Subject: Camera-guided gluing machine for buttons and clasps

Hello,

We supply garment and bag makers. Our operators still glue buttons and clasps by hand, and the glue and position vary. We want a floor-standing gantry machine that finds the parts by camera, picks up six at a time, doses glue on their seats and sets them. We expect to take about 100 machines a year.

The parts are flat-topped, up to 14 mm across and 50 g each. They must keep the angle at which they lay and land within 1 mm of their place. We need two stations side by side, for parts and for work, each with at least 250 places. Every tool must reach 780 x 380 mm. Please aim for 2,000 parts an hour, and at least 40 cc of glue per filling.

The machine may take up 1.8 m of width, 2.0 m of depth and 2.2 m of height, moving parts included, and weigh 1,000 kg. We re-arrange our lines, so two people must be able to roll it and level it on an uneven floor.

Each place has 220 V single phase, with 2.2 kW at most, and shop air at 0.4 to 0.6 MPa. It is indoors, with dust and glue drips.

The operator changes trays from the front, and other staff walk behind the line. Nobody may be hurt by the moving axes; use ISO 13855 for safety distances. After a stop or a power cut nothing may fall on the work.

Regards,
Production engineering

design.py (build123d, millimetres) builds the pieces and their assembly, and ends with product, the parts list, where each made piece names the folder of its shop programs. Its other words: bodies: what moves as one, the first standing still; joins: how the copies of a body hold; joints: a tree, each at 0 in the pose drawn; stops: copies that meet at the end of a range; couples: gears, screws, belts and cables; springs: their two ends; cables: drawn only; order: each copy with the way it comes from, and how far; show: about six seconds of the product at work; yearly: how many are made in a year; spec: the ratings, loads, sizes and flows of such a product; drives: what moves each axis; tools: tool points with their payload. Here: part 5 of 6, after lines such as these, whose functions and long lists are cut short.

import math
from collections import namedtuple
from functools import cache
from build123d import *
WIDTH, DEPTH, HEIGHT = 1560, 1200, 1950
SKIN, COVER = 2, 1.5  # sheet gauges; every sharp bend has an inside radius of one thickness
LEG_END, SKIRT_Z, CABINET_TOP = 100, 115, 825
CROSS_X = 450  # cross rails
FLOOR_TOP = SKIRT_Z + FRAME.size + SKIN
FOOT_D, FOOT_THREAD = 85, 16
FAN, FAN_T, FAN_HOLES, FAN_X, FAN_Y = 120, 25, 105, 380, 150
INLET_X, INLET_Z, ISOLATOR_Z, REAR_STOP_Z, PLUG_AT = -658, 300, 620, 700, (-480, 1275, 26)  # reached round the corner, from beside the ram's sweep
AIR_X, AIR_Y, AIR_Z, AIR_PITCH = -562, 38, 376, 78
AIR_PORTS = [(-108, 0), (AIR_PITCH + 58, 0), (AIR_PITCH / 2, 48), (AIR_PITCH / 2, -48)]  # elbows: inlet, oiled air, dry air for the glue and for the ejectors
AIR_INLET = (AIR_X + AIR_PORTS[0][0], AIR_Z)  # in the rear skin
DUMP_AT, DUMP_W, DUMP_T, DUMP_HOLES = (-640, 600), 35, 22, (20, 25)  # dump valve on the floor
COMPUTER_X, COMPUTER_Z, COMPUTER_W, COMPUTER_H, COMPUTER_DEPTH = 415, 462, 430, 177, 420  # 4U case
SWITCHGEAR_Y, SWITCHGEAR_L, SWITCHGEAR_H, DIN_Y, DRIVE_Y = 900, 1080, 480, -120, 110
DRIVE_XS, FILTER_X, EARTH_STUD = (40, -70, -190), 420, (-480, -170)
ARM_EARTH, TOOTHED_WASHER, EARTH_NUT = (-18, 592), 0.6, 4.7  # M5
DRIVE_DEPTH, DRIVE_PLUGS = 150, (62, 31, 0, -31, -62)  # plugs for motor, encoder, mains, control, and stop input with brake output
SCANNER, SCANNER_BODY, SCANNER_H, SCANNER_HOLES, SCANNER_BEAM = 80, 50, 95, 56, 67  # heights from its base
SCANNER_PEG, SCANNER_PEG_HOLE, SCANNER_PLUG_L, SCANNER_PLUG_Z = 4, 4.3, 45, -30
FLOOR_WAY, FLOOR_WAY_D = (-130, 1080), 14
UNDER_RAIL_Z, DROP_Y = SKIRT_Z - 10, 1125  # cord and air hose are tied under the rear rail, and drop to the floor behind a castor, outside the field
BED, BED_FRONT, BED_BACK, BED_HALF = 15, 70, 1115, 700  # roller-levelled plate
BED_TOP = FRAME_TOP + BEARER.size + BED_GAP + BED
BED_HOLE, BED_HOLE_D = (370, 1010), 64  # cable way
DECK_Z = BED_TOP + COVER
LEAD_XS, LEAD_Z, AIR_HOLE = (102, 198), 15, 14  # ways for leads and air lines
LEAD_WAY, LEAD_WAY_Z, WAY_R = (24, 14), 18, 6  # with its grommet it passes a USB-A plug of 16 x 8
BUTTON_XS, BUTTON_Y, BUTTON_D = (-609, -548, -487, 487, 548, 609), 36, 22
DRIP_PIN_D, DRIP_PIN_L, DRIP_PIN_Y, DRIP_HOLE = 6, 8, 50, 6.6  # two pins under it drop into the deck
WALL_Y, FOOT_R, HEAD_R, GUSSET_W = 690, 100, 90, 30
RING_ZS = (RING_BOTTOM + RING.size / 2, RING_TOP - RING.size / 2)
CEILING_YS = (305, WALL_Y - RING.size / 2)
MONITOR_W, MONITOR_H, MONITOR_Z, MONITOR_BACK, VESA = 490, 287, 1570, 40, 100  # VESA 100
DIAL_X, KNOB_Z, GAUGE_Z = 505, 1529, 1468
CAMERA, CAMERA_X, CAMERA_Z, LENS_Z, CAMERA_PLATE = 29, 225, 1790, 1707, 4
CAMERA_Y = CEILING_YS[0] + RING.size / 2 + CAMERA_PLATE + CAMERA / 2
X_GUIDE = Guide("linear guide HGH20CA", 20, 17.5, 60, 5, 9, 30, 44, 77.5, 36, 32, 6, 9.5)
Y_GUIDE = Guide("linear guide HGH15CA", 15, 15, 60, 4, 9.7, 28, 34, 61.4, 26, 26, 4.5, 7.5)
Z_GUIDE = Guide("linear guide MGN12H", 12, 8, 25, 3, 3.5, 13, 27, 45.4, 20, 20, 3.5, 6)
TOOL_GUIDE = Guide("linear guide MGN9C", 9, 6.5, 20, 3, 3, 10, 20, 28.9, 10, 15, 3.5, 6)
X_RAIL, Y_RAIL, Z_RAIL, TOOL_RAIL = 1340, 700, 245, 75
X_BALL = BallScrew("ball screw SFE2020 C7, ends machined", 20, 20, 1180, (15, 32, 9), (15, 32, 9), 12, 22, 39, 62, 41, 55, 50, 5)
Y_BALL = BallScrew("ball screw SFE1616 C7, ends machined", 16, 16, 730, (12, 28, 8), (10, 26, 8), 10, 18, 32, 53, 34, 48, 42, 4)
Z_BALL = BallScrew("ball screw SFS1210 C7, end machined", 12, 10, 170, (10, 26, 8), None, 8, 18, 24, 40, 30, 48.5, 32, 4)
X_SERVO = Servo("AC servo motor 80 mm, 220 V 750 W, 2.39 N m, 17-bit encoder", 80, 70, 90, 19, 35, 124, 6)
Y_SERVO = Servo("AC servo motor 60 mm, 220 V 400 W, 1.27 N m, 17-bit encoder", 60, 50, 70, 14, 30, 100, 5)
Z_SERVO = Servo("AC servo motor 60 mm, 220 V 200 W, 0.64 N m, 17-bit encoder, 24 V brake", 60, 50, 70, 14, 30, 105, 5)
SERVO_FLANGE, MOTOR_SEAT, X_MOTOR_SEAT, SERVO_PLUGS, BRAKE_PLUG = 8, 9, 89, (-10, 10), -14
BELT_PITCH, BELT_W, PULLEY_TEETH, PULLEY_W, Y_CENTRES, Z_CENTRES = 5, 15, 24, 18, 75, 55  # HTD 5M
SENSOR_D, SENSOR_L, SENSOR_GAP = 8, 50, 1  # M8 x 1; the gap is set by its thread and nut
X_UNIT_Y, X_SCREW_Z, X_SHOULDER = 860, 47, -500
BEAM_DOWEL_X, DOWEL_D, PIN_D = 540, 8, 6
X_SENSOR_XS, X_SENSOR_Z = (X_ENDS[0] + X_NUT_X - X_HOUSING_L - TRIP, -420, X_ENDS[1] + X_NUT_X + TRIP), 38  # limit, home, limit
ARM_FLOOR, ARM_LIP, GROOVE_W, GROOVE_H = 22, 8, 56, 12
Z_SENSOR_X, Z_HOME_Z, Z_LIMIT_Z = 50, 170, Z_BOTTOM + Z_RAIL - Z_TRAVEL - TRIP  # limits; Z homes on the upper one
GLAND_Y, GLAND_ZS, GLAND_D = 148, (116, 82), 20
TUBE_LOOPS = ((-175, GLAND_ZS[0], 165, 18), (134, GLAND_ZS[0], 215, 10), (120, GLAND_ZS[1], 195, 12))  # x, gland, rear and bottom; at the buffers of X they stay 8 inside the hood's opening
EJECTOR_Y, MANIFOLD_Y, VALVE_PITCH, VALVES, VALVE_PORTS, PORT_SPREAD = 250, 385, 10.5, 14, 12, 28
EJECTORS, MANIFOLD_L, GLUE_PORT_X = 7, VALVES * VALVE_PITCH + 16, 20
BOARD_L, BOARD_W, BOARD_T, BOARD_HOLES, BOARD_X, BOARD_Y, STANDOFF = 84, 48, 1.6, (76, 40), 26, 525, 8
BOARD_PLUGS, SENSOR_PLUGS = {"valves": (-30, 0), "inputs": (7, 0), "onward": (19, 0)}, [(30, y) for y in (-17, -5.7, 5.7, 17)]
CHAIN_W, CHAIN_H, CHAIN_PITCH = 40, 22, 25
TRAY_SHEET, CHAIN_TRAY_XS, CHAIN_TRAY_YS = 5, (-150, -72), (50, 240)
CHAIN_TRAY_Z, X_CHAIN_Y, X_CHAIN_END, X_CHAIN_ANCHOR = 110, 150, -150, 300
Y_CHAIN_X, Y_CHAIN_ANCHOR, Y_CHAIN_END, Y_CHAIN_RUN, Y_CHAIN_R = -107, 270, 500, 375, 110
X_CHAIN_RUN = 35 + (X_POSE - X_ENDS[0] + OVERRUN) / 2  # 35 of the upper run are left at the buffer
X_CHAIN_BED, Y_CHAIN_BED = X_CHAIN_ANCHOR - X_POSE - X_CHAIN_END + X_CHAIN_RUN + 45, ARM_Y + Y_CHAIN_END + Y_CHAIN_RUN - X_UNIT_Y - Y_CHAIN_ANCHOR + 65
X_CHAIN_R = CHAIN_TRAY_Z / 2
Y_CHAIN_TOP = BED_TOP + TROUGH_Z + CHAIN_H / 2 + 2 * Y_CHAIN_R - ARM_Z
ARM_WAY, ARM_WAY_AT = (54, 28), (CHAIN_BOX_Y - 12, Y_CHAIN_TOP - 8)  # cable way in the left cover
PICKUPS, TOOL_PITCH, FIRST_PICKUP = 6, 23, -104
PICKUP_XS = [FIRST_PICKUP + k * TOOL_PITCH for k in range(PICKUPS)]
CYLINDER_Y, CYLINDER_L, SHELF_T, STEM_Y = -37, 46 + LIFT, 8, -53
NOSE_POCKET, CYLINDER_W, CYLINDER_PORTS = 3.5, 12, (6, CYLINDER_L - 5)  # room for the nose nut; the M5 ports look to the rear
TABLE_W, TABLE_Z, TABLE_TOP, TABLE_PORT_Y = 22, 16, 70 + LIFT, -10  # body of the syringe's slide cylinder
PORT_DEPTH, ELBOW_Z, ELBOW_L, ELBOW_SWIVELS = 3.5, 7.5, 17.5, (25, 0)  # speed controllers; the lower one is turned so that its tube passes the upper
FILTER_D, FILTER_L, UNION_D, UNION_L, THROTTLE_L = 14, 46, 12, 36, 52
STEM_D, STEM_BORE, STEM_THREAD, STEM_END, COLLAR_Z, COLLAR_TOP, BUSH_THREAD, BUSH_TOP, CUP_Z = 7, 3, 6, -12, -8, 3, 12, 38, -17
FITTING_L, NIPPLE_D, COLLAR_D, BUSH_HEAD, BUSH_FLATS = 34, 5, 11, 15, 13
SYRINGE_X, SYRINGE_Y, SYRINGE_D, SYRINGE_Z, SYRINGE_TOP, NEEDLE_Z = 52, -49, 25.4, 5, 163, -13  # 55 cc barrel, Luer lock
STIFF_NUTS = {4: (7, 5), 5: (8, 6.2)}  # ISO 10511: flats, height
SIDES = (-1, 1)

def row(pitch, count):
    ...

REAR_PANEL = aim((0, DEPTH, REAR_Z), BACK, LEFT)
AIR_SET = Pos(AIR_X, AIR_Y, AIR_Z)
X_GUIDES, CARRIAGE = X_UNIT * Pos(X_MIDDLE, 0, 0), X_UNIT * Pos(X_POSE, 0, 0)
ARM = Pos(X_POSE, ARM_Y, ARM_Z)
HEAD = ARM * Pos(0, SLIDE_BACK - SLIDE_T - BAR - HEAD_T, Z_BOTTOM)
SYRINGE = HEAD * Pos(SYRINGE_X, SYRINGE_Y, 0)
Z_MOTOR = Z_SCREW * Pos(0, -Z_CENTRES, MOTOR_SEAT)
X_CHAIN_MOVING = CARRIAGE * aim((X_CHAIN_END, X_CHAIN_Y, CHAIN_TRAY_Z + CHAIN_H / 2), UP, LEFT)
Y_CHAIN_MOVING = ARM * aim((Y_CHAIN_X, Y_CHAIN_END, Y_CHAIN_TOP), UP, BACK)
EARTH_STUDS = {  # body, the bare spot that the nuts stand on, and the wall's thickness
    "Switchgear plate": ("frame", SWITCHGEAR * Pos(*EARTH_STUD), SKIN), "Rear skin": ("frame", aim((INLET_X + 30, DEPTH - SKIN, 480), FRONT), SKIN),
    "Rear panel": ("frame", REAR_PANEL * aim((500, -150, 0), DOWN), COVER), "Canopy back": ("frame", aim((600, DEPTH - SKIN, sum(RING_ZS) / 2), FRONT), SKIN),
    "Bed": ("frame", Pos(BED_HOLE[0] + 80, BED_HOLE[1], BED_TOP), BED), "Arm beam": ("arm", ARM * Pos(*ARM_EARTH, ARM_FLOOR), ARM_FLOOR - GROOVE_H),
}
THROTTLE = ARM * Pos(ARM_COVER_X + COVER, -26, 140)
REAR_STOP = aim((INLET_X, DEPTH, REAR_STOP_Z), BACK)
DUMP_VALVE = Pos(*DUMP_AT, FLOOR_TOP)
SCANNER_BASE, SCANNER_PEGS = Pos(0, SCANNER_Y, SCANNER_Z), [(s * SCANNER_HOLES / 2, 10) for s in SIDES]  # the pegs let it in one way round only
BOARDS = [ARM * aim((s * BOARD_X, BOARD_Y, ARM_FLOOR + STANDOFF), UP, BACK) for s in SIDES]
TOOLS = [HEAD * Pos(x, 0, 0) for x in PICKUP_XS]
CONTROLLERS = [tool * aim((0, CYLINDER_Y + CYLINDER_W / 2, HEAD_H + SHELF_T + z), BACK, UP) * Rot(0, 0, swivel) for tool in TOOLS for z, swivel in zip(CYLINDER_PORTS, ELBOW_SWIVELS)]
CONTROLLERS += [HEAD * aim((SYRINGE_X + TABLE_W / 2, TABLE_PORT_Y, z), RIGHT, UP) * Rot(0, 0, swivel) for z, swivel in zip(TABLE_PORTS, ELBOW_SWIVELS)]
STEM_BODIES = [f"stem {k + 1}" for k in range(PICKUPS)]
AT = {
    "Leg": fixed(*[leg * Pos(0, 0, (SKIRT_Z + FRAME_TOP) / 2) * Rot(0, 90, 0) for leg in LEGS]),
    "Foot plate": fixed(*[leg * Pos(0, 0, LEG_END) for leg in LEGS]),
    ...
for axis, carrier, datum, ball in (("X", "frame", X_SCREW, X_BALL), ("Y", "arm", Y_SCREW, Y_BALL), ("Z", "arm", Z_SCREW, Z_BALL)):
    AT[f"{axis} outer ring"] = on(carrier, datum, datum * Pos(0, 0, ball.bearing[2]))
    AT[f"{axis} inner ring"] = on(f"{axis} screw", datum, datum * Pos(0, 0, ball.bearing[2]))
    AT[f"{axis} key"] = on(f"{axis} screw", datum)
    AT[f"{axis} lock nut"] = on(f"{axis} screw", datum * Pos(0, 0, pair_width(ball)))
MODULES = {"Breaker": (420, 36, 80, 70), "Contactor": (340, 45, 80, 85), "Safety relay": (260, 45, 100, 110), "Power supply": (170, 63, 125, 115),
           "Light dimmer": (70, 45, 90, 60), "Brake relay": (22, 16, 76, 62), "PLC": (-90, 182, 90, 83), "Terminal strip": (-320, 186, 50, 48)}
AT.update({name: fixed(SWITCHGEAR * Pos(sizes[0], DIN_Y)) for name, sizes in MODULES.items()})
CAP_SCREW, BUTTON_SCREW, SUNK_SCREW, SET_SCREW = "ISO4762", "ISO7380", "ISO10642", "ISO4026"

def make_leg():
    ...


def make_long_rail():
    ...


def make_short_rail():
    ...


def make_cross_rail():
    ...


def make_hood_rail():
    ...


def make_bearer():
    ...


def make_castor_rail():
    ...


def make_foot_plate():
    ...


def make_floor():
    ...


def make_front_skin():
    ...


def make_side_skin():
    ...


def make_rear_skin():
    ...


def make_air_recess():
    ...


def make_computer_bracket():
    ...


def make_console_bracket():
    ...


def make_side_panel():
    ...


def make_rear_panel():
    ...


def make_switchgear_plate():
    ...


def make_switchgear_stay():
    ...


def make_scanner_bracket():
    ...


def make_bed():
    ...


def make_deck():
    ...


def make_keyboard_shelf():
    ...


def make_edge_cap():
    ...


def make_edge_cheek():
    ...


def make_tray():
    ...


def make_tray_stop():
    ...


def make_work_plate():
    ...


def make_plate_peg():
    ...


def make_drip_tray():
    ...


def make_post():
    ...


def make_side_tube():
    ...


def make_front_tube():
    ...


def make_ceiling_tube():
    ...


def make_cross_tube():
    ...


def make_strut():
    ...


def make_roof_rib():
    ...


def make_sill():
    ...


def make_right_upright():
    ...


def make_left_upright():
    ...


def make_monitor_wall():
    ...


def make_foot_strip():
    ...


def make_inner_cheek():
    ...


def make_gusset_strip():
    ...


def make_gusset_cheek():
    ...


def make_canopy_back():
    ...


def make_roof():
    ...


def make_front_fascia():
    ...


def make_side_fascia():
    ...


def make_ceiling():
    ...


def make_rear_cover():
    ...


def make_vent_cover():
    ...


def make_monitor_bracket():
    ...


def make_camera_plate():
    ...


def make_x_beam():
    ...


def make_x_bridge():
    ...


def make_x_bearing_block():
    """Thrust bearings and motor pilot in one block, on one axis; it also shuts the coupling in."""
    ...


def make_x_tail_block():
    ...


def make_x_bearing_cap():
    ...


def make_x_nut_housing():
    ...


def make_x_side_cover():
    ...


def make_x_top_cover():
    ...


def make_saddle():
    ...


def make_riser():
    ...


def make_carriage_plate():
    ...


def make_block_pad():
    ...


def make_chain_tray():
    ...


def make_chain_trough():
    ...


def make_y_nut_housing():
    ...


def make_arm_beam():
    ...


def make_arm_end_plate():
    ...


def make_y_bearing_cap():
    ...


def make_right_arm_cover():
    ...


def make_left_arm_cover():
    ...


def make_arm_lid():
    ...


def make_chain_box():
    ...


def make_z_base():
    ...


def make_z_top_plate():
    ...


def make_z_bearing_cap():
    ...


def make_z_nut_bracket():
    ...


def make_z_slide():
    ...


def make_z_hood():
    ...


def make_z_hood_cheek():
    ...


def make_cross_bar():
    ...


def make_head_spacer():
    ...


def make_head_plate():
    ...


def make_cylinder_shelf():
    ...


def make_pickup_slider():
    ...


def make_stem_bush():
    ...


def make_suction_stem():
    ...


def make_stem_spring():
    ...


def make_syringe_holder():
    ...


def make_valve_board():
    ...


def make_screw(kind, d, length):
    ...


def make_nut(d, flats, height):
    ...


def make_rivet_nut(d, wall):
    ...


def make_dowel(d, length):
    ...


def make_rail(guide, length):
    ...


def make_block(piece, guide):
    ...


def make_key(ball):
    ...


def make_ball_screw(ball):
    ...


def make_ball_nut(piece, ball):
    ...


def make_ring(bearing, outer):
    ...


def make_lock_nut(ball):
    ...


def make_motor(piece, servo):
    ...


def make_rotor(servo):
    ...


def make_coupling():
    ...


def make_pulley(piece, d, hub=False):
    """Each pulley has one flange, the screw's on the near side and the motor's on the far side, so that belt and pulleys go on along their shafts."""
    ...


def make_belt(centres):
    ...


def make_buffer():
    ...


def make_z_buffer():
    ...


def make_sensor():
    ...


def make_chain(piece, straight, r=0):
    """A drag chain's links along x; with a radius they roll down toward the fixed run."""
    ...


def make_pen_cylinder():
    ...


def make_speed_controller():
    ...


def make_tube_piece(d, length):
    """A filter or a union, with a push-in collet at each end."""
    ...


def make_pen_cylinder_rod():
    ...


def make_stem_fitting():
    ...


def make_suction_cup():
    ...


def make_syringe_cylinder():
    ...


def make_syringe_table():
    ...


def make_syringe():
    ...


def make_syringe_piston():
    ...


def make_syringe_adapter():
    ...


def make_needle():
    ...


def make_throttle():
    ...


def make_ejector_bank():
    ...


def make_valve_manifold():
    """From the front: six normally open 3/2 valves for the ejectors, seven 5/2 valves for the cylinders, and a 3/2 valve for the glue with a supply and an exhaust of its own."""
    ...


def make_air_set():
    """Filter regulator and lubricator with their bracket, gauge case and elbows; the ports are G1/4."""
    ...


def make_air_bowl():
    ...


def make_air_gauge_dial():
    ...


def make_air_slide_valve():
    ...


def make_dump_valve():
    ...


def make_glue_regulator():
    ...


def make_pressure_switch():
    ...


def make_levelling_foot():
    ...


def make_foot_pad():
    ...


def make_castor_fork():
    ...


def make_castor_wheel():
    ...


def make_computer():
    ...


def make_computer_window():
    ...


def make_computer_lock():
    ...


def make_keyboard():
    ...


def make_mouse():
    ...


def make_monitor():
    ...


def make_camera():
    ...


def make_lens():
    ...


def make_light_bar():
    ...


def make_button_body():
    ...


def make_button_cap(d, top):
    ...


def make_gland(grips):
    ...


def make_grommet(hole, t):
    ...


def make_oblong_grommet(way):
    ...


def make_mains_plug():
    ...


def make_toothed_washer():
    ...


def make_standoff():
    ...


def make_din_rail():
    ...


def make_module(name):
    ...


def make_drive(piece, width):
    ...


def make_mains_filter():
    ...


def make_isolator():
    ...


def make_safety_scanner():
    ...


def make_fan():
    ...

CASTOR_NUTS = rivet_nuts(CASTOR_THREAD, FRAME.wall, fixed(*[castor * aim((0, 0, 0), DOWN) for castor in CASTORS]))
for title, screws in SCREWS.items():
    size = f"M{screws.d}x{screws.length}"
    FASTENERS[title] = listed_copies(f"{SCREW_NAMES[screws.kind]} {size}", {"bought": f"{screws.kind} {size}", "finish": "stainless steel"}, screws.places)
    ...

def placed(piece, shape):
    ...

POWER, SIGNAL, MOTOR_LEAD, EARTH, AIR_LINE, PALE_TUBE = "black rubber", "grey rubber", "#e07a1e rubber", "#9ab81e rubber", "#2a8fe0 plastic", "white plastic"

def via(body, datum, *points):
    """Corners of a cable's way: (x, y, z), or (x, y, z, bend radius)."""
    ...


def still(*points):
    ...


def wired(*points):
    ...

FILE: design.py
def cable(d, finish, way):
    """Straight runs between the corners, with bends of five diameters where there is room."""
    runs = [b[1] - a[1] for a, b in zip(way, way[1:])]
    room = [run.length * (0.98 if k in (0, len(runs) - 1) else 0.5) for k, run in enumerate(runs)]
    stations = [(*way[0][:2], runs[0])]
    for k, (body, corner, radius) in enumerate(way[1:-1]):
        a, b = runs[k].normalized(), runs[k + 1].normalized()
        back = min((radius[0] if radius else 5 * d) * math.tan(math.radians(a.get_angle(b)) / 2), room[k], room[k + 1])
        stations += [(body, p, run) for p, run in ((corner - a * back, a), (corner + b * back, b)) if (p - stations[-1][1]).length > 0.5]
    stations.append((*way[-1][:2], runs[-1]))
    return {"d": d, "finish": finish, "through": [[body, [round(v, 2) for v in p], [round(v, 3) for v in run.normalized()]] for body, p, run in stations]}


def terminal(module, along, end, z=26):
    """A module's terminal on its upper (1) or lower (-1) face, and the corner in the wiring lane before it."""
    x, _, h, _ = MODULES[module]
    return wired((x + along, DIN_Y + end * h / 2, z), (x + along, DIN_Y + end * 100, z))


def link(d, finish, a, b, between=()):
    return cable(d, finish, a + list(between) + b[::-1])


def drive_plug(axis, plug, out=45, aside=0):
    x, y = DRIVE_XS[axis] + aside, DRIVE_Y + DRIVE_PLUGS[plug]
    return wired((x, y, DRIVE_DEPTH + 12), (x, y, DRIVE_DEPTH + 12 + out))


def filter_terminal(along, end, z=26):
    return wired((FILTER_X + along, DRIVE_Y + end * 50, z), (FILTER_X + along, DRIVE_Y + 95 if end > 0 else DIN_Y + 100, z))


def computer_port(k):
    x = COMPUTER_X - 150 + 40 * k
    return still((x, COMPUTER_DEPTH, COMPUTER_Z), (x, COMPUTER_DEPTH + 60, COMPUTER_Z), (x, COMPUTER_DEPTH + 60, 690 + 7 * k))


def raised(way, z):
    """Carries a way in the cabinet on, straight up to a height."""
    return way + still((way[-1][1].X, way[-1][1].Y, z))


def through_chains(a, b):
    """From under the bed through both chains into the arm; a and b are the cable's place across the chain and toward the inside of the X chain's loop, which is the outside of the Y chain's."""
    x_r, y_r = X_CHAIN_R - b, Y_CHAIN_R - b
    hole, x, z = (BED_HOLE[0] - 2 * b, BED_HOLE[1] + a), Y_CHAIN_X - a, CHAIN_TRAY_Z + CHAIN_H / 2 - b
    return (still((*hole, 760), (*hole, BED_TOP + CHAIN_H / 2 + b))
            + via("carriage", X_CHAIN_MOVING, (X_CHAIN_RUN + x_r, -a, b - 2 * X_CHAIN_R, x_r), (X_CHAIN_RUN + x_r, -a, -b, x_r))
            + via("carriage", CARRIAGE, (x, X_CHAIN_Y + a, z, 28), (x, CHAIN_TRAY_YS[1] - 5, z), (x, Y_CHAIN_ANCHOR - 3, z - TRAY_SHEET))
            + via("arm", Y_CHAIN_MOVING, (Y_CHAIN_RUN + y_r + 2 * b, a, -b - 2 * Y_CHAIN_R, y_r + 2 * b), (Y_CHAIN_RUN + y_r + 2 * b, a, b, y_r + 2 * b), (-34 - a, a, b, 24)))


def into_arm(a, b, x):
    return through_chains(a, b) + via("arm", ARM, (x, Y_CHAIN_END - 34 - a, Y_CHAIN_TOP + b - 18))


def to_x_end(y):
    """Under the bed to its left edge, and up behind the X covers."""
    return still((-640, y, 720), (-640, y, 850), (-752, y, 850))


def up_the_hood(k, top):
    """Under the bed's right edge, and up behind the right front post."""
    y = 786 + 9 * k
    return still((640, y, 700), (640, y, 852), (762, y, 852), (762, y - 34, 980), (762, y - 34, top))


def round_the_field(x, y, z):
    """From the floor behind the cabinet in under the rear rail, up through the scanner's plane, and out again above it."""
    return (x, y, z), (x, DROP_Y, z), (x, DROP_Y, UNDER_RAIL_Z), (x, y, UNDER_RAIL_Z)


def past_the_stay(way):
    return raised(way, 700) + still((CROSS_X + 90, SWITCHGEAR_Y + 30, 700))


def valve_port(k, height, port=1):
    """A valve's working port: 1 has air when the coil is on, -1 when it is off. At the six vacuum valves port 1 has air when it is off."""
    x, y = port * VALVE_PORTS / 2, MANIFOLD_Y + row(VALVE_PITCH, VALVES)[k]
    return via("arm", ARM, (x, y, ARM_FLOOR + 40), (x, y, height))


def ejector_port(k, s, height):
    x, y = s * PORT_SPREAD / 2, EJECTOR_Y + row(VALVE_PITCH, EJECTORS)[k]
    return via("arm", ARM, (x, y, ARM_FLOOR + 40), (x, y, height))


def glue_port(s, height):
    """The glue valve's supply (1) or exhaust (-1)."""
    y = MANIFOLD_Y + row(VALVE_PITCH, VALVES)[-1]
    return via("arm", ARM, (s * GLUE_PORT_X, y, ARM_FLOOR + 40), (s * GLUE_PORT_X, y, height))


def bundled(way, a, b):
    """One tube of a bundle that follows a way to its last corner; a and b are the tube's place behind and above the middle of the first run."""
    offset = Vector(0, a, b)
    tube_way = [(way[0][0], way[0][1] + offset, ())]
    for (_, before, _), (body, corner, radius), (_, after, _) in zip(way, way[1:], way[2:]):
        run = (corner - before).normalized()
        mitre = run + (after - corner).normalized()
        offset -= run * (offset.dot(mitre) / run.dot(mitre))
        tube_way.append((body, corner + offset, radius))
    return tube_way


def tube_loop(x, z, back, low):
    """From inside the arm through the gland at this height, and in a slack loop, so far from the arm's middle, toward the head."""
    return via("arm", ARM, (math.copysign(20, x), GLAND_Y, z), (x, GLAND_Y, z, 24), (x, back, z - 30, 45), (x, back - 5, low, 45), (x, 50, low + 10, 80), (x, -100, 125))


def controller_mouth(k, out):
    return via("head", CONTROLLERS[k], (ELBOW_L + out, 0, ELBOW_Z, 10), (ELBOW_L, 0, ELBOW_Z))


def tube_end(piece, k, length, end, out=16):
    """The arm's end (-1) or the tool's end (1) of a filter or union, and the corner before it."""
    return via(*AT[piece][k], (0, 0, end * length / 2), (0, 0, end * (length / 2 + out)))


def pickup_tubes(k):
    s, x, rank = SIDES[k // 3], PICKUP_XS[k], min(k, PICKUPS - 1 - k)
    loop, a = tube_loop(*TUBE_LOOPS[k // 3]), 3.2 * (rank - 1)
    y, edge, tubes = CYLINDER_Y + CYLINDER_W / 2 + ELBOW_Z, (-165, 70)[k // 3], []
    for n, (port, aside) in enumerate(((-1, TOOL_PITCH / 2), (1, 0))):
        z, b = 208 + 6.6 * rank + 1.65 * s * port, 3.6 * port
        down = via("head", HEAD, (edge, y, z, 25), (x + aside, y, z, 10)) + controller_mouth(2 * k + n, 10)[n:]
        tubes.append(cable(3.2, PALE_TUBE, valve_port(PICKUPS + k, GLAND_ZS[0] + b, port) + bundled(loop, a, b) + down))
    # From its filter each vacuum tube arches toward the middle of the head and forward, with slack for the cylinder's stroke
    arch = tube_end("Line filter", k, FILTER_L, 1, 60 + 6 * rank)
    return tubes + [
        link(4, PALE_TUBE, valve_port(k, 78 + 4.5 * k), ejector_port(k, -s, 78 + 4.5 * k)),
        link(4, PALE_TUBE, ejector_port(k, s, GLAND_ZS[0]), tube_end("Line filter", k, FILTER_L, -1, (24, 40)[k // 3]), bundled(loop, 1.25 * a, 0)),
        cable(4, PALE_TUBE, arch + via("head", HEAD, (x - 22 * s, STEM_Y - 26 - 3 * s, 140, 40)) + via(STEM_BODIES[k], TOOLS[k], (0, STEM_Y, 100, 30), (0, STEM_Y, BUSH_TOP + FITTING_L))),
    ]


def motor_plug(motor, k):
    (body, place), = AT[motor]
    length = {"X": X_SERVO, "Y": Y_SERVO, "Z": Z_SERVO}[motor[0]].length
    return via(body, place, (SERVO_PLUGS[k], 0, -length), (SERVO_PLUGS[k], 0, -length - (39 if motor[0] == "X" else 30)))


def board_plug(k, plug, height):
    return via("arm", BOARDS[k], (*plug, BOARD_T), (*plug, height))


def sensor_lead(k, length=16):
    body, place = AT["Sensor"][k]
    return via(body, place, (0, 0, SENSOR_L), (0, 0, SENSOR_L + length))


def earth_lug(piece, x, y):
    body, stud, _ = EARTH_STUDS[piece]
    return via(body, stud, (4 * x, 4 * y, 5.6), (45 * x, 45 * y, 5.6))


def air_port(k, y):
    x, z = AIR_PORTS[k]
    return via("frame", AIR_SET, (x, 24, z), (x, y - AIR_Y, z))


def dump_port(s):
    return via("frame", DUMP_VALVE, (0, s * DUMP_W, DUMP_T / 2), (0, s * 120, DUMP_T / 2))

# Rails: 220 V 10 A from the cord, through isolator, 16 A breaker and filter, to the 24 V supply, the computer and the contactor.
#        220 V behind the contactor to the X, Y and Z drives (15, 9 and 6 A peak); each feeds its motor by a 4 x 0.75 lead and reads its encoder.
#        24 V 10 A from the supply, by the 3 A fuses of the terminal strip, to PLC, safety relay and scanner, dimmer and lights, monitor, fans and the X sensors (6.3 A in all).
#        24 V 0.4 A behind the safety relay's instant contacts to the PLC's valve outputs, and on by the arm's multicore to the valve boards and the arm's sensors.
#        24 V 0.7 A behind its delayed contacts to the contactor's coil, the dump valve and, through the brake relay, the Z brake (0.3 A, on a lead of its own).
#        5 V from the computer's USB ports to camera, keyboard and mouse.
# Either stop button, front or rear, opens both channels of the safety relay. At once the three drives brake on their stop inputs, the PLC is told, and all 14 valves
# fall back: the tools rise, glue air is shut off, and the vacuum stays on. 0.3 s later the contactor drops, the Z brake shuts and the dump valve vents the cylinders.
# Nothing comes back until the amber button resets the relay. The Z drive's brake output works the brake relay's coil.
# The safety scanner guards the ram's sweep and the rear cover's window. Its lead takes 24 V from the safety relay's supply terminals, and its two outputs feed the
# relay's two channels, in series with the stop buttons: a person in its field, a fault or a pulled plug stops the machine as they do, and bars the reset
# The green and red buttons, the pressure switch and the seven sensors go to PLC inputs; the six limits go on, by the control leads, to the drives' overtravel inputs.
# The cord's earth core goes to the cabinet's stud, on to the rear panel, and by the earth blocks to switchgear plate, bed, hood and arm; the motor leads carry their own.
# In the cabinet and the hood the leads are tied to the tubes; they are drawn as free runs
CABLES = [
    cable(10, POWER, still(PLUG_AT, *round_the_field(INLET_X, *PLUG_AT[1:]), (INLET_X, PLUG_AT[1], INLET_Z, 40), (INLET_X, 1148, INLET_Z, 38), (INLET_X, 1148, ISOLATOR_Z - 31))),
    link(8, POWER, still((INLET_X, DEPTH - 60, ISOLATOR_Z), (INLET_X, SWITCHGEAR_Y + 26, ISOLATOR_Z)), terminal("Breaker", 0, -1), wired((-INLET_X, DIN_Y - 100, 26))),
    cable(8, POWER, terminal("Breaker", 9, 1)[:1] + filter_terminal(9, -1)[:1]),
    link(8, POWER, filter_terminal(14, 1), terminal("Contactor", 0, 1)[:1], wired((MODULES["Contactor"][0], DRIVE_Y + 95, 26))),
    link(6, POWER, filter_terminal(0, 1, 14), terminal("Power supply", 0, 1, 14)[:1], wired((MODULES["Power supply"][0], DRIVE_Y + 95, 14))),
    link(7, POWER, raised(filter_terminal(-14, 1, 37)[:1], 690), computer_port(0)),
    link(4, EARTH, still((INLET_X, 1148, 540), (INLET_X + 30, 1160, 575)), earth_lug("Rear skin", 0, 1)),
    link(4, EARTH, earth_lug("Rear skin", 1, 0), terminal("Terminal strip", -62, -1, 28), still((-480, 1100, 230), (300, 1100, 230))),
    link(4, EARTH, earth_lug("Rear skin", 0, -1), earth_lug("Rear panel", 1, 0), still((INLET_X + 40, 1120, 380))),
    link(4, EARTH, terminal("Terminal strip", -80, -1, 12), earth_lug("Switchgear plate", 0, -1)),
    link(4, EARTH, raised(terminal("Terminal strip", -70, 1), 690), earth_lug("Bed", -1, 0)[:1], still((BED_HOLE[0] + 20, BED_HOLE[1], 760), (BED_HOLE[0] + 20, BED_HOLE[1], BED_TOP + 20, 12))),
    link(4, EARTH, past_the_stay(terminal("Terminal strip", -50, 1)) + up_the_hood(8, 1700), earth_lug("Canopy back", 1, 0), still((660, 1080, 1700), (660, 1080, sum(RING_ZS) / 2))),
    *[link(7, POWER, terminal("Contactor", 12 * (k - 1), -1, 50), drive_plug(k, 2, 35 + 10 * k),
           wired((MODULES["Contactor"][0] + 12 * (k - 1), DIN_Y - 100, DRIVE_DEPTH + 47 + 10 * k), (DRIVE_XS[k] + 20, DIN_Y - 100, DRIVE_DEPTH + 47 + 10 * k))) for k in range(3)],
    *[link(5, SIGNAL, terminal("PLC", 60 - 50 * k, 1, 55), drive_plug(k, 3, 22), wired((DRIVE_XS[k], DIN_Y + 100, DRIVE_DEPTH + 34))) for k in range(3)],
    *[link(5, POWER, terminal(module, 0, -1, 10 + 6 * k), terminal("Terminal strip", 80 - 18 * k, -1, 10 + 6 * k)) for k, module in enumerate(("PLC", "Light dimmer", "Power supply", "Safety relay"))],
    link(4, SIGNAL, terminal("Safety relay", 5, 1, 45), terminal("Contactor", -15, 1, 45)),
    link(4, SIGNAL, terminal("Safety relay", -15, -1, 40), terminal("PLC", 60, -1, 40)),
    *[link(4, SIGNAL, terminal("Safety relay", -15, 1, 70 + 8 * k), drive_plug(k, 4, 14, -4), wired((DRIVE_XS[k] - 4, DIN_Y + 100, DRIVE_DEPTH + 26))) for k in range(3)],
    link(4, SIGNAL, via("frame", REAR_STOP, (0, 0, -36), (0, 0, -100)), raised(terminal("Safety relay", -15, 1), REAR_STOP_Z)),
    link(6, SIGNAL, via("frame", SCANNER_BASE, (-SCANNER / 2 - SCANNER_PLUG_L, 0, SCANNER_PLUG_Z), (FLOOR_WAY[0], 0, SCANNER_PLUG_Z)), terminal("Safety relay", 7, -1, 70),
         still((FLOOR_WAY[0], DEPTH + 12, UNDER_RAIL_Z), (*FLOOR_WAY, UNDER_RAIL_Z), (*FLOOR_WAY, FLOOR_TOP + 40))),
    link(4, POWER, terminal("Safety relay", 15, -1, 36), via("frame", DUMP_VALVE, (65, 0, DUMP_T), (65, 0, 70)), still((DUMP_AT[0] + 65, SWITCHGEAR_Y + 36, FLOOR_TOP + 20))),
    link(4, POWER, terminal("Safety relay", -8, -1, 34), terminal("Brake relay", 0, -1, 34)),
    link(4, SIGNAL, terminal("Brake relay", 0, 1, 36), drive_plug(2, 4, 14, 4), wired((DRIVE_XS[2] + 4, DIN_Y + 100, DRIVE_DEPTH + 26))),
    link(6, SIGNAL, raised(terminal("PLC", -30, 1), 697), computer_port(1)),
    *[link(3, POWER, terminal("Terminal strip", -30 - 9 * s, 1), via("frame", REAR_PANEL, (s * FAN_X, FAN_Y - FAN / 2, -12), (s * FAN_X, -20, -12), (-FAN_X + 60, -40, -60))) for s in SIDES],
    *[link(4, SIGNAL, still((x, BUTTON_Y, DECK_Z - 36), (x, BUTTON_Y, 840), (1.05 * x, 90, 840), (1.05 * x, 90, 706 + 5 * k)),
           raised(terminal("Safety relay", 5 * k - 5, 1) if k in (0, 4) else terminal("PLC", 80, 1, 8 * k + 6), 706 + 5 * k)) for k, x in enumerate(BUTTON_XS)],
    *[link(3, POWER, still((x, y, CABINET_TOP + LEAD_Z), (x, 90, CABINET_TOP + LEAD_Z, 9), (x, 90, 704 + 7 * k)), computer_port(2 + k)) for k, (x, y) in enumerate(zip(LEAD_XS, (62, 53)))],
    # X axis
    *[cable(d, finish, raised(drive_plug(0, k, 35 + 15 * k), 720) + to_x_end(motor_plug("X motor", k)[0][1].Y) + motor_plug("X motor", k)[::-1]) for k, (d, finish) in enumerate(((7, MOTOR_LEAD), (6, SIGNAL)))],
    *[link(3, SIGNAL, raised(terminal("PLC", 70, 1, 14 + 8 * k), 720) + to_x_end(X_UNIT_Y + 103 + 3.5 * k), sensor_lead(k, 11 + 3.5 * k), still((-752, X_UNIT_Y + 103 + 3.5 * k, BED_TOP + X_SENSOR_Z))) for k in range(3)],
    # Through the chains
    *[link(d, finish, raised(drive_plug(1, k, 35 + 15 * k), 680) + into_arm(-9, b, SERVO_PLUGS[k]), motor_plug("Y motor", k), via("arm", ARM, (SERVO_PLUGS[k], 560, 115 + b)))
      for k, (d, finish, b) in enumerate(((7, POWER, -4), (6, POWER, 4)))],
    *[link(d, finish, raised(drive_plug(2, k, 35 + 15 * k), 680) + into_arm(9, b, -20 + b), motor_plug("Z motor", k), via("arm", ARM, (-24 + b, 400, 100), (-44 + b, 340, 37), (-44 + b, 170, 37)))
      for k, (d, finish, b) in enumerate(((7, POWER, 4), (6, POWER, -4)))],
    link(3, POWER, raised(terminal("Brake relay", 0, 1, 14) + wired((-20, DIN_Y + 100, 14)), 690) + into_arm(4.6, -6.3, -32),
         via("arm", Z_MOTOR, (0, BRAKE_PLUG, -Z_SERVO.length), (0, BRAKE_PLUG, -Z_SERVO.length - 20)),
         via("arm", ARM, (-32, 400, 100), (-48, 340, 48), (-48, 170, 48))),
    link(7, POWER, raised(terminal("PLC", -45, 1, 45), 690) + into_arm(0, -4, -BOARD_X), board_plug(0, BOARD_PLUGS["inputs"], 45)),
    cable(3, EARTH, raised(terminal("Terminal strip", -80, 1), 690) + into_arm(-4.5, 6, -42) + via("arm", ARM, (-42, ARM_EARTH[1], 100), (-42, ARM_EARTH[1], ARM_FLOOR + 5.6))
          + earth_lug("Arm beam", -1, 0)[:1]),
    link(5, SIGNAL, board_plug(0, BOARD_PLUGS["onward"], 30), board_plug(1, BOARD_PLUGS["inputs"], 30)),
    *[link(5, SIGNAL, board_plug(k, BOARD_PLUGS["valves"], 24), via("arm", ARM, (s * 18, MANIFOLD_Y + VALVES * VALVE_PITCH / 2, 50))) for k, s in enumerate(SIDES)],
    *[link(3, SIGNAL, sensor_lead(3 + k, 12), board_plug(1, SENSOR_PLUGS[2 + k], 41), via("arm", ARM, (38, 200, 71.5), (38, 480, 71.5))[2 * k:]) for k in range(2)],
    link(3, SIGNAL, sensor_lead(5), board_plug(1, SENSOR_PLUGS[0], 41), via("arm", ARM, (Z_SENSOR_X, 40, 55), (Z_SENSOR_X, 480, 55))),
    link(3, SIGNAL, sensor_lead(6), board_plug(1, SENSOR_PLUGS[1], 41), via("arm", ARM, (-Z_SENSOR_X, 62, 50), (45, 62, 50), (45, 480, 50))),
    # Dry air for the six ejector valves, and oiled air from the dump valve for the seven cylinder valves. With their coils off the tools are up, the vacuum is on and glue air is shut off
    *[cable(d, AIR_LINE, start + still((300, y, 715), (BED_HOLE[0], 940, 715)) + into_arm(a, b, x)
            + via("arm", ARM, (x, 505, 90), (x, 505, 36), (x, MANIFOLD_Y + MANIFOLD_L / 2, 36))) for d, start, y, a, b, x in
      ((6, raised(air_port(3, 800), 715), 800, 0, 4, 0), (4, raised(dump_port(-1), 715) + still((DUMP_AT[0], 810, 715)), 810, -4.5, 0, -9))],
    # The shop's air main goes straight to the air set; behind it only the cylinders' air passes the dump valve, so that the ejectors keep theirs in a stop
    link(8, AIR_LINE, still((-400, 1310, 4), *round_the_field(AIR_INLET[0], 1310, 4), (AIR_INLET[0], 1310, AIR_Z)), air_port(0, DEPTH - 30)),
    link(4, AIR_LINE, air_port(1, 740), dump_port(1)),
    # Glue air: regulator, timing valve, filter, one-way throttle, syringe. Between shots the seventh ejector keeps a slight vacuum on the valve's exhaust, so that the needle doesn't drip
    cable(4, AIR_LINE, raised(air_port(2, 760), 700) + up_the_hood(6, KNOB_Z + 8) + still((DIAL_X, 806, KNOB_Z + 8), (DIAL_X, WALL_Y + 52, KNOB_Z + 8))),
    cable(4, AIR_LINE, still((DIAL_X, WALL_Y + 52, KNOB_Z - 8), (DIAL_X, 815, KNOB_Z - 8)) + up_the_hood(7, KNOB_Z - 8)[::-1] + still((BED_HOLE[0], 960, 700))
          + into_arm(4.5, 0, GLUE_PORT_X) + glue_port(1, 80)[::-1]),
    cable(4, AIR_LINE, still((DIAL_X, WALL_Y + 20, KNOB_Z - 18), (DIAL_X, WALL_Y + 20, GAUGE_Z + 15))),
    link(4, AIR_LINE, via("arm", ARM, *[(PORT_SPREAD / 2, MANIFOLD_Y + 4 - MANIFOLD_L / 2, z) for z in (ARM_FLOOR + 40, 76)]), ejector_port(PICKUPS, 1, 76)),
    link(4, PALE_TUBE, ejector_port(PICKUPS, -1, 76), glue_port(-1, 76)),
    link(4, PALE_TUBE, valve_port(13, 132), tube_end("Line filter", PICKUPS, FILTER_L, -1, 35),
         via("arm", ARM, (34, 230, 132), *[(x, y, GLAND_ZS[1] + 3) for x, y in ((34, GLAND_Y), (105, GLAND_Y), (105, 180))])),
    link(4, PALE_TUBE, tube_end("Line filter", PICKUPS, FILTER_L, 1), via("arm", THROTTLE, (10, 0, -THROTTLE_L / 2), (10, 0, -70, 40)), via("arm", ARM, (80, 20, 38, 40))),
    # Two loose turns between the throttle on the arm and the union give the syringe its 135 of stroke
    link(4, PALE_TUBE, via("arm", THROTTLE, (10, 0, THROTTLE_L / 2), (10, 0, 45)), tube_end("Tube union", 0, UNION_L, -1),
         via("arm", ARM, (95, -8, 185), *[(*corner, 60) for corner in ((95, -8, 58), (95, 200, 58), (98, 200, 180), (104, 18, 178), (108, 18, 88), (112, 170, 88), (114, 170, 188), (121, 10, 192))])),
    link(4, PALE_TUBE, tube_end("Tube union", 0, UNION_L, 1), via("syringe", SYRINGE, (0, 0, SYRINGE_TOP + 20), (0, 0, 232, 30))),
    *[cable(3.2, PALE_TUBE, valve_port(12, 126, port) + via("arm", ARM, (20 + 2.5 * port, 230, 126)) + bundled(tube_loop(*TUBE_LOOPS[2]), 2.5 * port, -2)
            + via("head", HEAD, (SYRINGE_X + TABLE_W / 2 + ELBOW_Z, TABLE_PORT_Y - aside, 142 + aside)) + controller_mouth(2 * PICKUPS + n, 8)[n:]) for n, (port, aside) in enumerate(((-1, 11), (1, 0)))],
    *[line for k in range(PICKUPS) for line in pickup_tubes(k)],
    # Hood
    cable(5, SIGNAL, computer_port(4) + up_the_hood(0, 1720) + still((CAMERA_X, 752, 1720), (CAMERA_X, 752, 1850), (CAMERA_X, CAMERA_Y, 1860), (CAMERA_X, CAMERA_Y, CAMERA_Z + 42))),
    cable(7, POWER, computer_port(5) + up_the_hood(1, MONITOR_Z + 20) + still((150, 761, MONITOR_Z + 20), (150, WALL_Y + MONITOR_BACK, MONITOR_Z + 20))),
    cable(5, POWER, past_the_stay(terminal("Terminal strip", -60, 1)) + up_the_hood(2, MONITOR_Z + 50) + still((150, 770, MONITOR_Z + 50), (150, WALL_Y + MONITOR_BACK, MONITOR_Z + 50))),
    cable(4, SIGNAL, past_the_stay(terminal("PLC", -55, 1)) + up_the_hood(3, GAUGE_Z) + still((DIAL_X, 779, GAUGE_Z), (DIAL_X, WALL_Y + 28, GAUGE_Z))),
    *[cable(4, POWER, past_the_stay(terminal("Light dimmer", 18, 1, 20 + 10 * k)) + up_the_hood(4 + k, 1720)
            + still((560 + 10 * k, 788 + 9 * k, 1720), (560 + 10 * k, 788 + 9 * k, 1835), (560 + 10 * k, y - 35, 1835), (560 + 10 * k, y - 35, RING_ZS[0]), (500, y - 35, RING_ZS[0]))) for k, y in enumerate(CEILING_YS)],
]

if __name__ == "__main__":
    assembly = Compound(children=[
        *placed("Leg", make_leg()),  # Leg
        *placed("Foot plate", make_foot_plate()),  # Foot plate
        *placed("Castor rail", make_castor_rail()),  # Castor rail
        *placed("Long rail", make_long_rail()),  # Long rail
        *placed("Short rail", make_short_rail()),  # Short rail
        *placed("Cross rail", make_cross_rail()),  # Cross rail
        *placed("Hood rail", make_hood_rail()),  # Hood rail
        *placed("Bearer", make_bearer()),  # Bearer
        *placed("Floor", make_floor()),  # Floor
        *placed("Front skin", make_front_skin()),  # Front skin
        *placed("Side skin", make_side_skin()),  # Side skin
        *placed("Rear skin", make_rear_skin()),  # Rear skin
        *placed("Air recess", make_air_recess()),  # Air recess
        *placed("Computer bracket", make_computer_bracket()),  # Computer bracket
        *placed("Console bracket", make_console_bracket()),  # Console bracket
        *placed("Side panel", make_side_panel()),  # Side panel
        *placed("Rear panel", make_rear_panel()),  # Rear panel
        *placed("Levelling foot", make_levelling_foot()),  # Levelling foot
        *placed("Foot pad", make_foot_pad()),  # Foot pad
        *placed("Foot nut", make_nut(FOOT_THREAD, 24, 8)),  # Foot nut
        *placed("Castor fork", make_castor_fork()),  # Castor fork
        *placed("Castor wheel", make_castor_wheel()),  # Castor wheel
        *placed("Air grommet", make_grommet(AIR_HOLE, SKIN)),  # Air grommet
        *placed("Air set", make_air_set()),  # Air set
        *placed("Air bowl", make_air_bowl()),  # Air bowl
        *placed("Air gauge dial", make_air_gauge_dial()),  # Air gauge dial
        *placed("Air slide valve", make_air_slide_valve()),  # Air slide valve
        *placed("Dump valve", make_dump_valve()),  # Dump valve
        *placed("Computer", make_computer()),  # Computer
        *placed("Computer window", make_computer_window()),  # Computer window
        *placed("Computer lock", make_computer_lock()),  # Computer lock
        *placed("Switchgear plate", make_switchgear_plate()),  # Switchgear plate
        *placed("Switchgear stay", make_switchgear_stay()),  # Switchgear stay
        *placed("DIN rail", make_din_rail()),  # DIN rail
        *placed("X drive", make_drive("X drive", 65)),  # X drive
        *placed("Y drive", make_drive("Y drive", 45)),  # Y drive
        *placed("Z drive", make_drive("Z drive", 45)),  # Z drive
        *placed("Mains filter", make_mains_filter()),  # Mains filter
        *placed("Toothed washer", make_toothed_washer()),  # Toothed washer
        *placed("Earth stud nut", make_nut(5, 8, EARTH_NUT)),  # Earth stud nut
        *placed("Isolator", make_isolator()),  # Isolator
        *placed("Scanner bracket", make_scanner_bracket()),  # Scanner bracket
        *placed("Safety scanner", make_safety_scanner()),  # Safety scanner
        *placed("Floor grommet", make_grommet(FLOOR_WAY_D, SKIN)),  # Floor grommet
        *placed("Fan", make_fan()),  # Fan
        *placed("Bed", make_bed()),  # Bed
        *placed("Deck", make_deck()),  # Deck
        *placed("Keyboard shelf", make_keyboard_shelf()),  # Keyboard shelf
        *placed("Edge cap", make_edge_cap()),  # Edge cap
        *placed("Edge cheek", make_edge_cheek()),  # Edge cheek
        *placed("Stop body", make_button_body()),  # Stop body
        *placed("Button body", make_button_body()),  # Button body
        *placed("Button nut", make_nut(BUTTON_D, 27, 4)),  # Button nut
        *placed("Stop cap", make_button_cap(30, 18)),  # Stop cap
        *placed("Green cap", make_button_cap(21, 14.5)),  # Green cap
        *placed("Red cap", make_button_cap(21, 14.5)),  # Red cap
        *placed("Amber cap", make_button_cap(21, 14.5)),  # Amber cap
        *placed("Tray", make_tray()),  # Tray
        *placed("Tray stop", make_tray_stop()),  # Tray stop
        *placed("Work plate", make_work_plate()),  # Work plate
        *placed("Plate peg", make_plate_peg()),  # Plate peg
        *placed("Drip tray", make_drip_tray()),  # Drip tray
        *placed("Drip tray pin", make_dowel(DRIP_PIN_D, DRIP_PIN_L)),  # Drip tray pin
        *placed("Lead grommet", make_oblong_grommet(LEAD_WAY)),  # Lead grommet
        *placed("Keyboard", make_keyboard()),  # Keyboard
        *placed("Mouse", make_mouse()),  # Mouse
        *placed("Post", make_post()),  # Post
        *placed("Sill", make_sill()),  # Sill
        *placed("Side tube", make_side_tube()),  # Side tube
        *placed("Front tube", make_front_tube()),  # Front tube
        *placed("Ceiling tube", make_ceiling_tube()),  # Ceiling tube
        *placed("Cross tube", make_cross_tube()),  # Cross tube
        *placed("Strut", make_strut()),  # Strut
        *placed("Roof rib", make_roof_rib()),  # Roof rib
        *placed("Left upright", make_left_upright()),  # Left upright
        *placed("Right upright", make_right_upright()),  # Right upright
        *placed("Monitor wall", make_monitor_wall()),  # Monitor wall
        *placed("Foot strip", make_foot_strip()),  # Foot strip
        *placed("Inner cheek", make_inner_cheek()),  # Inner cheek
        *placed("Gusset strip", make_gusset_strip()),  # Gusset strip
        *placed("Gusset cheek", make_gusset_cheek()),  # Gusset cheek
        *placed("Canopy back", make_canopy_back()),  # Canopy back
        *placed("Roof", make_roof()),  # Roof
        *placed("Front fascia", make_front_fascia()),  # Front fascia
        *placed("Side fascia", make_side_fascia()),  # Side fascia
        *placed("Ceiling", make_ceiling()),  # Ceiling
        *placed("Rear cover", make_rear_cover()),  # Rear cover
        *placed("Vent cover", make_vent_cover()),  # Vent cover
        *placed("Monitor bracket", make_monitor_bracket()),  # Monitor bracket
        *placed("Monitor", make_monitor()),  # Monitor
        *placed("Camera plate", make_camera_plate()),  # Camera plate
        *placed("Camera", make_camera()),  # Camera
        *placed("Lens", make_lens()),  # Lens
        *placed("Light bar", make_light_bar()),  # Light bar
        *placed("Glue regulator", make_glue_regulator()),  # Glue regulator
        *placed("Regulator nut", make_nut(28, 32, 4)),  # Regulator nut
        *placed("Pressure switch", make_pressure_switch()),  # Pressure switch
        *placed("X beam", make_x_beam()),  # X beam
        *placed("Beam dowel", make_dowel(DOWEL_D, 20)),  # Beam dowel
        *placed("X rail", make_rail(X_GUIDE, X_RAIL)),  # X rail
        *placed("X block", make_block("X block", X_GUIDE)),  # X block
        *placed("X bridge", make_x_bridge()),  # X bridge
        *placed("X bearing block", make_x_bearing_block()),  # X bearing block
        *placed("X tail block", make_x_tail_block()),  # X tail block
        *placed("X bearing cap", make_x_bearing_cap()),  # X bearing cap
        *placed("X motor", make_motor("X motor", X_SERVO)),  # X motor
        *placed("X rotor", make_rotor(X_SERVO)),  # X rotor
        *placed("X screw", make_ball_screw(X_BALL)),  # X screw
        *placed("X nut", make_ball_nut("X nut", X_BALL)),  # X nut
        *placed("X nut housing", make_x_nut_housing()),  # X nut housing
        *placed("Coupling", make_coupling()),  # Coupling
        *placed("X tail outer ring", make_ring(X_BALL.tail, True)),  # X tail outer ring
        *placed("X tail inner ring", make_ring(X_BALL.tail, False)),  # X tail inner ring
        *placed("X side cover", make_x_side_cover()),  # X side cover
        *placed("X top cover", make_x_top_cover()),  # X top cover
        *placed("Saddle", make_saddle()),  # Saddle
        *placed("Riser", make_riser()),  # Riser
        *placed("Carriage plate", make_carriage_plate()),  # Carriage plate
        *placed("Carriage dowel", make_dowel(PIN_D, 55)),  # Carriage dowel
        *placed("Arm dowel", make_dowel(PIN_D, 20)),  # Arm dowel
        *placed("Block pad", make_block_pad()),  # Block pad
        *placed("Y block", make_block("Y block", Y_GUIDE)),  # Y block
        *placed("Y nut", make_ball_nut("Y nut", Y_BALL)),  # Y nut
        *placed("Y nut housing", make_y_nut_housing()),  # Y nut housing
        *placed("Buffer", make_buffer()),  # Buffer
        *placed("Z buffer", make_z_buffer()),  # Z buffer
        *placed("Sensor", make_sensor()),  # Sensor
        *placed("Sensor nut", make_nut(SENSOR_D, 13, 4)),  # Sensor nut
        *placed("Chain tray", make_chain_tray()),  # Chain tray
        *placed("Chain trough", make_chain_trough()),  # Chain trough
        *placed("X chain fixed run", make_chain("X chain fixed run", X_CHAIN_BED)),  # X chain fixed run
        *placed("X chain loop", make_chain("X chain loop", X_CHAIN_RUN, X_CHAIN_R)),  # X chain loop
        *placed("Y chain fixed run", make_chain("Y chain fixed run", Y_CHAIN_BED)),  # Y chain fixed run
        *placed("Y chain loop", make_chain("Y chain loop", Y_CHAIN_RUN, Y_CHAIN_R)),  # Y chain loop
        *placed("Arm beam", make_arm_beam()),  # Arm beam
        *placed("Y rail", make_rail(Y_GUIDE, Y_RAIL)),  # Y rail
        *placed("Arm end plate", make_arm_end_plate()),  # Arm end plate
        *placed("Y bearing cap", make_y_bearing_cap()),  # Y bearing cap
        *placed("Y motor", make_motor("Y motor", Y_SERVO)),  # Y motor
        *placed("Y rotor", make_rotor(Y_SERVO)),  # Y rotor
        *placed("Y screw", make_ball_screw(Y_BALL)),  # Y screw
        *placed("Y pulley", make_pulley("Y pulley", Y_BALL.journal)),  # Y pulley
        *placed("Y belt", make_belt(Y_CENTRES)),  # Y belt
        *placed("Y tail outer ring", make_ring(Y_BALL.tail, True)),  # Y tail outer ring
        *placed("Y tail inner ring", make_ring(Y_BALL.tail, False)),  # Y tail inner ring
        *placed("Motor pulley", make_pulley("Motor pulley", Y_SERVO.shaft, hub=True)),  # Motor pulley
        *placed("Z base", make_z_base()),  # Z base
        *placed("Z top plate", make_z_top_plate()),  # Z top plate
        *placed("Z bearing cap", make_z_bearing_cap()),  # Z bearing cap
        *placed("Z motor", make_motor("Z motor", Z_SERVO)),  # Z motor
        *placed("Z rotor", make_rotor(Z_SERVO)),  # Z rotor
        *placed("Z screw", make_ball_screw(Z_BALL)),  # Z screw
        *placed("Z pulley", make_pulley("Z pulley", Z_BALL.journal)),  # Z pulley
        *placed("Z belt", make_belt(Z_CENTRES)),  # Z belt
        *placed("Z block", make_block("Z block", Z_GUIDE)),  # Z block
        *placed("Ejector bank", make_ejector_bank()),  # Ejector bank
        *placed("Valve manifold", make_valve_manifold()),  # Valve manifold
        *placed("Valve board", make_valve_board()),  # Valve board
        *placed("Standoff", make_standoff()),  # Standoff
        *placed("Left arm cover", make_left_arm_cover()),  # Left arm cover
        *placed("Right arm cover", make_right_arm_cover()),  # Right arm cover
        *placed("Arm lid", make_arm_lid()),  # Arm lid
        *placed("Chain box", make_chain_box()),  # Chain box
        *placed("Z hood", make_z_hood()),  # Z hood
        *placed("Z hood cheek", make_z_hood_cheek()),  # Z hood cheek
        *placed("Throttle", make_throttle()),  # Throttle
        *placed("Line filter", make_tube_piece(FILTER_D, FILTER_L)),  # Line filter
        *placed("Tube union", make_tube_piece(UNION_D, UNION_L)),  # Tube union
        *placed("Gland", make_gland(13)),  # Gland
        *placed("Mains gland", make_gland(10)),  # Mains gland
        *placed("Air gland", make_gland(8)),  # Air gland
        *placed("Mains plug", make_mains_plug()),  # Mains plug
        *placed("Bed grommet", make_grommet(BED_HOLE_D, BED)),  # Bed grommet
        *placed("Arm grommet", make_oblong_grommet(ARM_WAY)),  # Arm grommet
        *placed("Gland nut", make_nut(GLAND_D, 24, 5)),  # Gland nut
        *placed("Z nut", make_ball_nut("Z nut", Z_BALL)),  # Z nut
        *placed("Z nut bracket", make_z_nut_bracket()),  # Z nut bracket
        *placed("Z slide", make_z_slide()),  # Z slide
        *placed("Z rail", make_rail(Z_GUIDE, Z_RAIL)),  # Z rail
        *placed("Head spacer", make_head_spacer()),  # Head spacer
        *placed("Cross bar", make_cross_bar()),  # Cross bar
        *placed("Head plate", make_head_plate()),  # Head plate
        *placed("Cylinder shelf", make_cylinder_shelf()),  # Cylinder shelf
        *placed("Pickup rail", make_rail(TOOL_GUIDE, TOOL_RAIL)),  # Pickup rail
        *placed("Pen cylinder", make_pen_cylinder()),  # Pen cylinder
        *placed("Pen cylinder rod", make_pen_cylinder_rod()),  # Pen cylinder rod
        *placed("Speed controller", make_speed_controller()),  # Speed controller

        *placed("Cylinder nut", make_nut(8, 11, 3)),  # Cylinder nut
        *placed("Rod nut", make_nut(4, 7, 2.2)),  # Rod nut
        *placed("Pickup block", make_block("Pickup block", TOOL_GUIDE)),  # Pickup block
        *placed("Pickup slider", make_pickup_slider()),  # Pickup slider
        *placed("Stem bush", make_stem_bush()),  # Stem bush
        *placed("Stem spring", make_stem_spring()),  # Stem spring
        *placed("Suction stem", make_suction_stem()),  # Suction stem
        *placed("Stem fitting", make_stem_fitting()),  # Stem fitting
        *placed("Suction cup", make_suction_cup()),  # Suction cup
        *placed("Syringe cylinder", make_syringe_cylinder()),  # Syringe cylinder
        *placed("Syringe table", make_syringe_table()),  # Syringe table
        *placed("Syringe holder", make_syringe_holder()),  # Syringe holder
        *placed("Syringe", make_syringe()),  # Syringe
        *placed("Syringe piston", make_syringe_piston()),  # Syringe piston
        *placed("Syringe adapter", make_syringe_adapter()),  # Syringe adapter
        *placed("Needle", make_needle()),  # Needle
        *placed("X outer ring", make_ring(X_BALL.bearing, True)),  # X outer ring
        *placed("X inner ring", make_ring(X_BALL.bearing, False)),  # X inner ring
        *placed("X key", make_key(X_BALL)),  # X key
        *placed("X lock nut", make_lock_nut(X_BALL)),  # X lock nut
        *placed("Y outer ring", make_ring(Y_BALL.bearing, True)),  # Y outer ring
        *placed("Y inner ring", make_ring(Y_BALL.bearing, False)),  # Y inner ring
        *placed("Y key", make_key(Y_BALL)),  # Y key
        *placed("Y lock nut", make_lock_nut(Y_BALL)),  # Y lock nut
        *placed("Z outer ring", make_ring(Z_BALL.bearing, True)),  # Z outer ring
        *placed("Z inner ring", make_ring(Z_BALL.bearing, False)),  # Z inner ring
        *placed("Z key", make_key(Z_BALL)),  # Z key
        *placed("Z lock nut", make_lock_nut(Z_BALL)),  # Z lock nut
        *placed("Breaker", make_module("Breaker")),  # Breaker
        *placed("Contactor", make_module("Contactor")),  # Contactor
        *placed("Safety relay", make_module("Safety relay")),  # Safety relay
        *placed("Power supply", make_module("Power supply")),  # Power supply
        *placed("Light dimmer", make_module("Light dimmer")),  # Light dimmer
        *placed("Brake relay", make_module("Brake relay")),  # Brake relay
        *placed("PLC", make_module("PLC")),  # PLC
        *placed("Terminal strip", make_module("Terminal strip")),  # Terminal strip
        *placed("Rivet nut M12 grip 5", make_rivet_nut(12, 5)),  # Rivet nut M12 grip 5
        *placed("Button screw M5x10", make_screw(BUTTON_SCREW, 5, 10)),  # Button screw M5x10
        *placed("Rivet nut M5 grip 2", make_rivet_nut(5, 2)),  # Rivet nut M5 grip 2
        *placed("Button screw M4x35", make_screw(BUTTON_SCREW, 4, 35)),  # Button screw M4x35
        *placed("Stiff nut M4", make_nut(4, *STIFF_NUTS[4])),  # Stiff nut M4
        *placed("Button screw M4x10", make_screw(BUTTON_SCREW, 4, 10)),  # Button screw M4x10
        *placed("Cap screw M4x30", make_screw(CAP_SCREW, 4, 30)),  # Cap screw M4x30
        *placed("Rivet nut M4 grip 2", make_rivet_nut(4, 2)),  # Rivet nut M4 grip 2
        *placed("Button screw M4x8", make_screw(BUTTON_SCREW, 4, 8)),  # Button screw M4x8
        *placed("Cap screw M6x20", make_screw(CAP_SCREW, 6, 20)),  # Cap screw M6x20
        *placed("Rivet nut M6 grip 5", make_rivet_nut(6, 5)),  # Rivet nut M6 grip 5
        *placed("Button screw M5x12", make_screw(BUTTON_SCREW, 5, 12)),  # Button screw M5x12
        *placed("Cap screw M5x14", make_screw(CAP_SCREW, 5, 14)),  # Cap screw M5x14
        *placed("Button screw M5x16", make_screw(BUTTON_SCREW, 5, 16)),  # Button screw M5x16
        *placed("Button screw M5x30", make_screw(BUTTON_SCREW, 5, 30)),  # Button screw M5x30
        *placed("Countersunk screw M5x25", make_screw(SUNK_SCREW, 5, 25)),  # Countersunk screw M5x25
        *placed("Set screw M10x12", make_screw(SET_SCREW, 10, 12)),  # Set screw M10x12
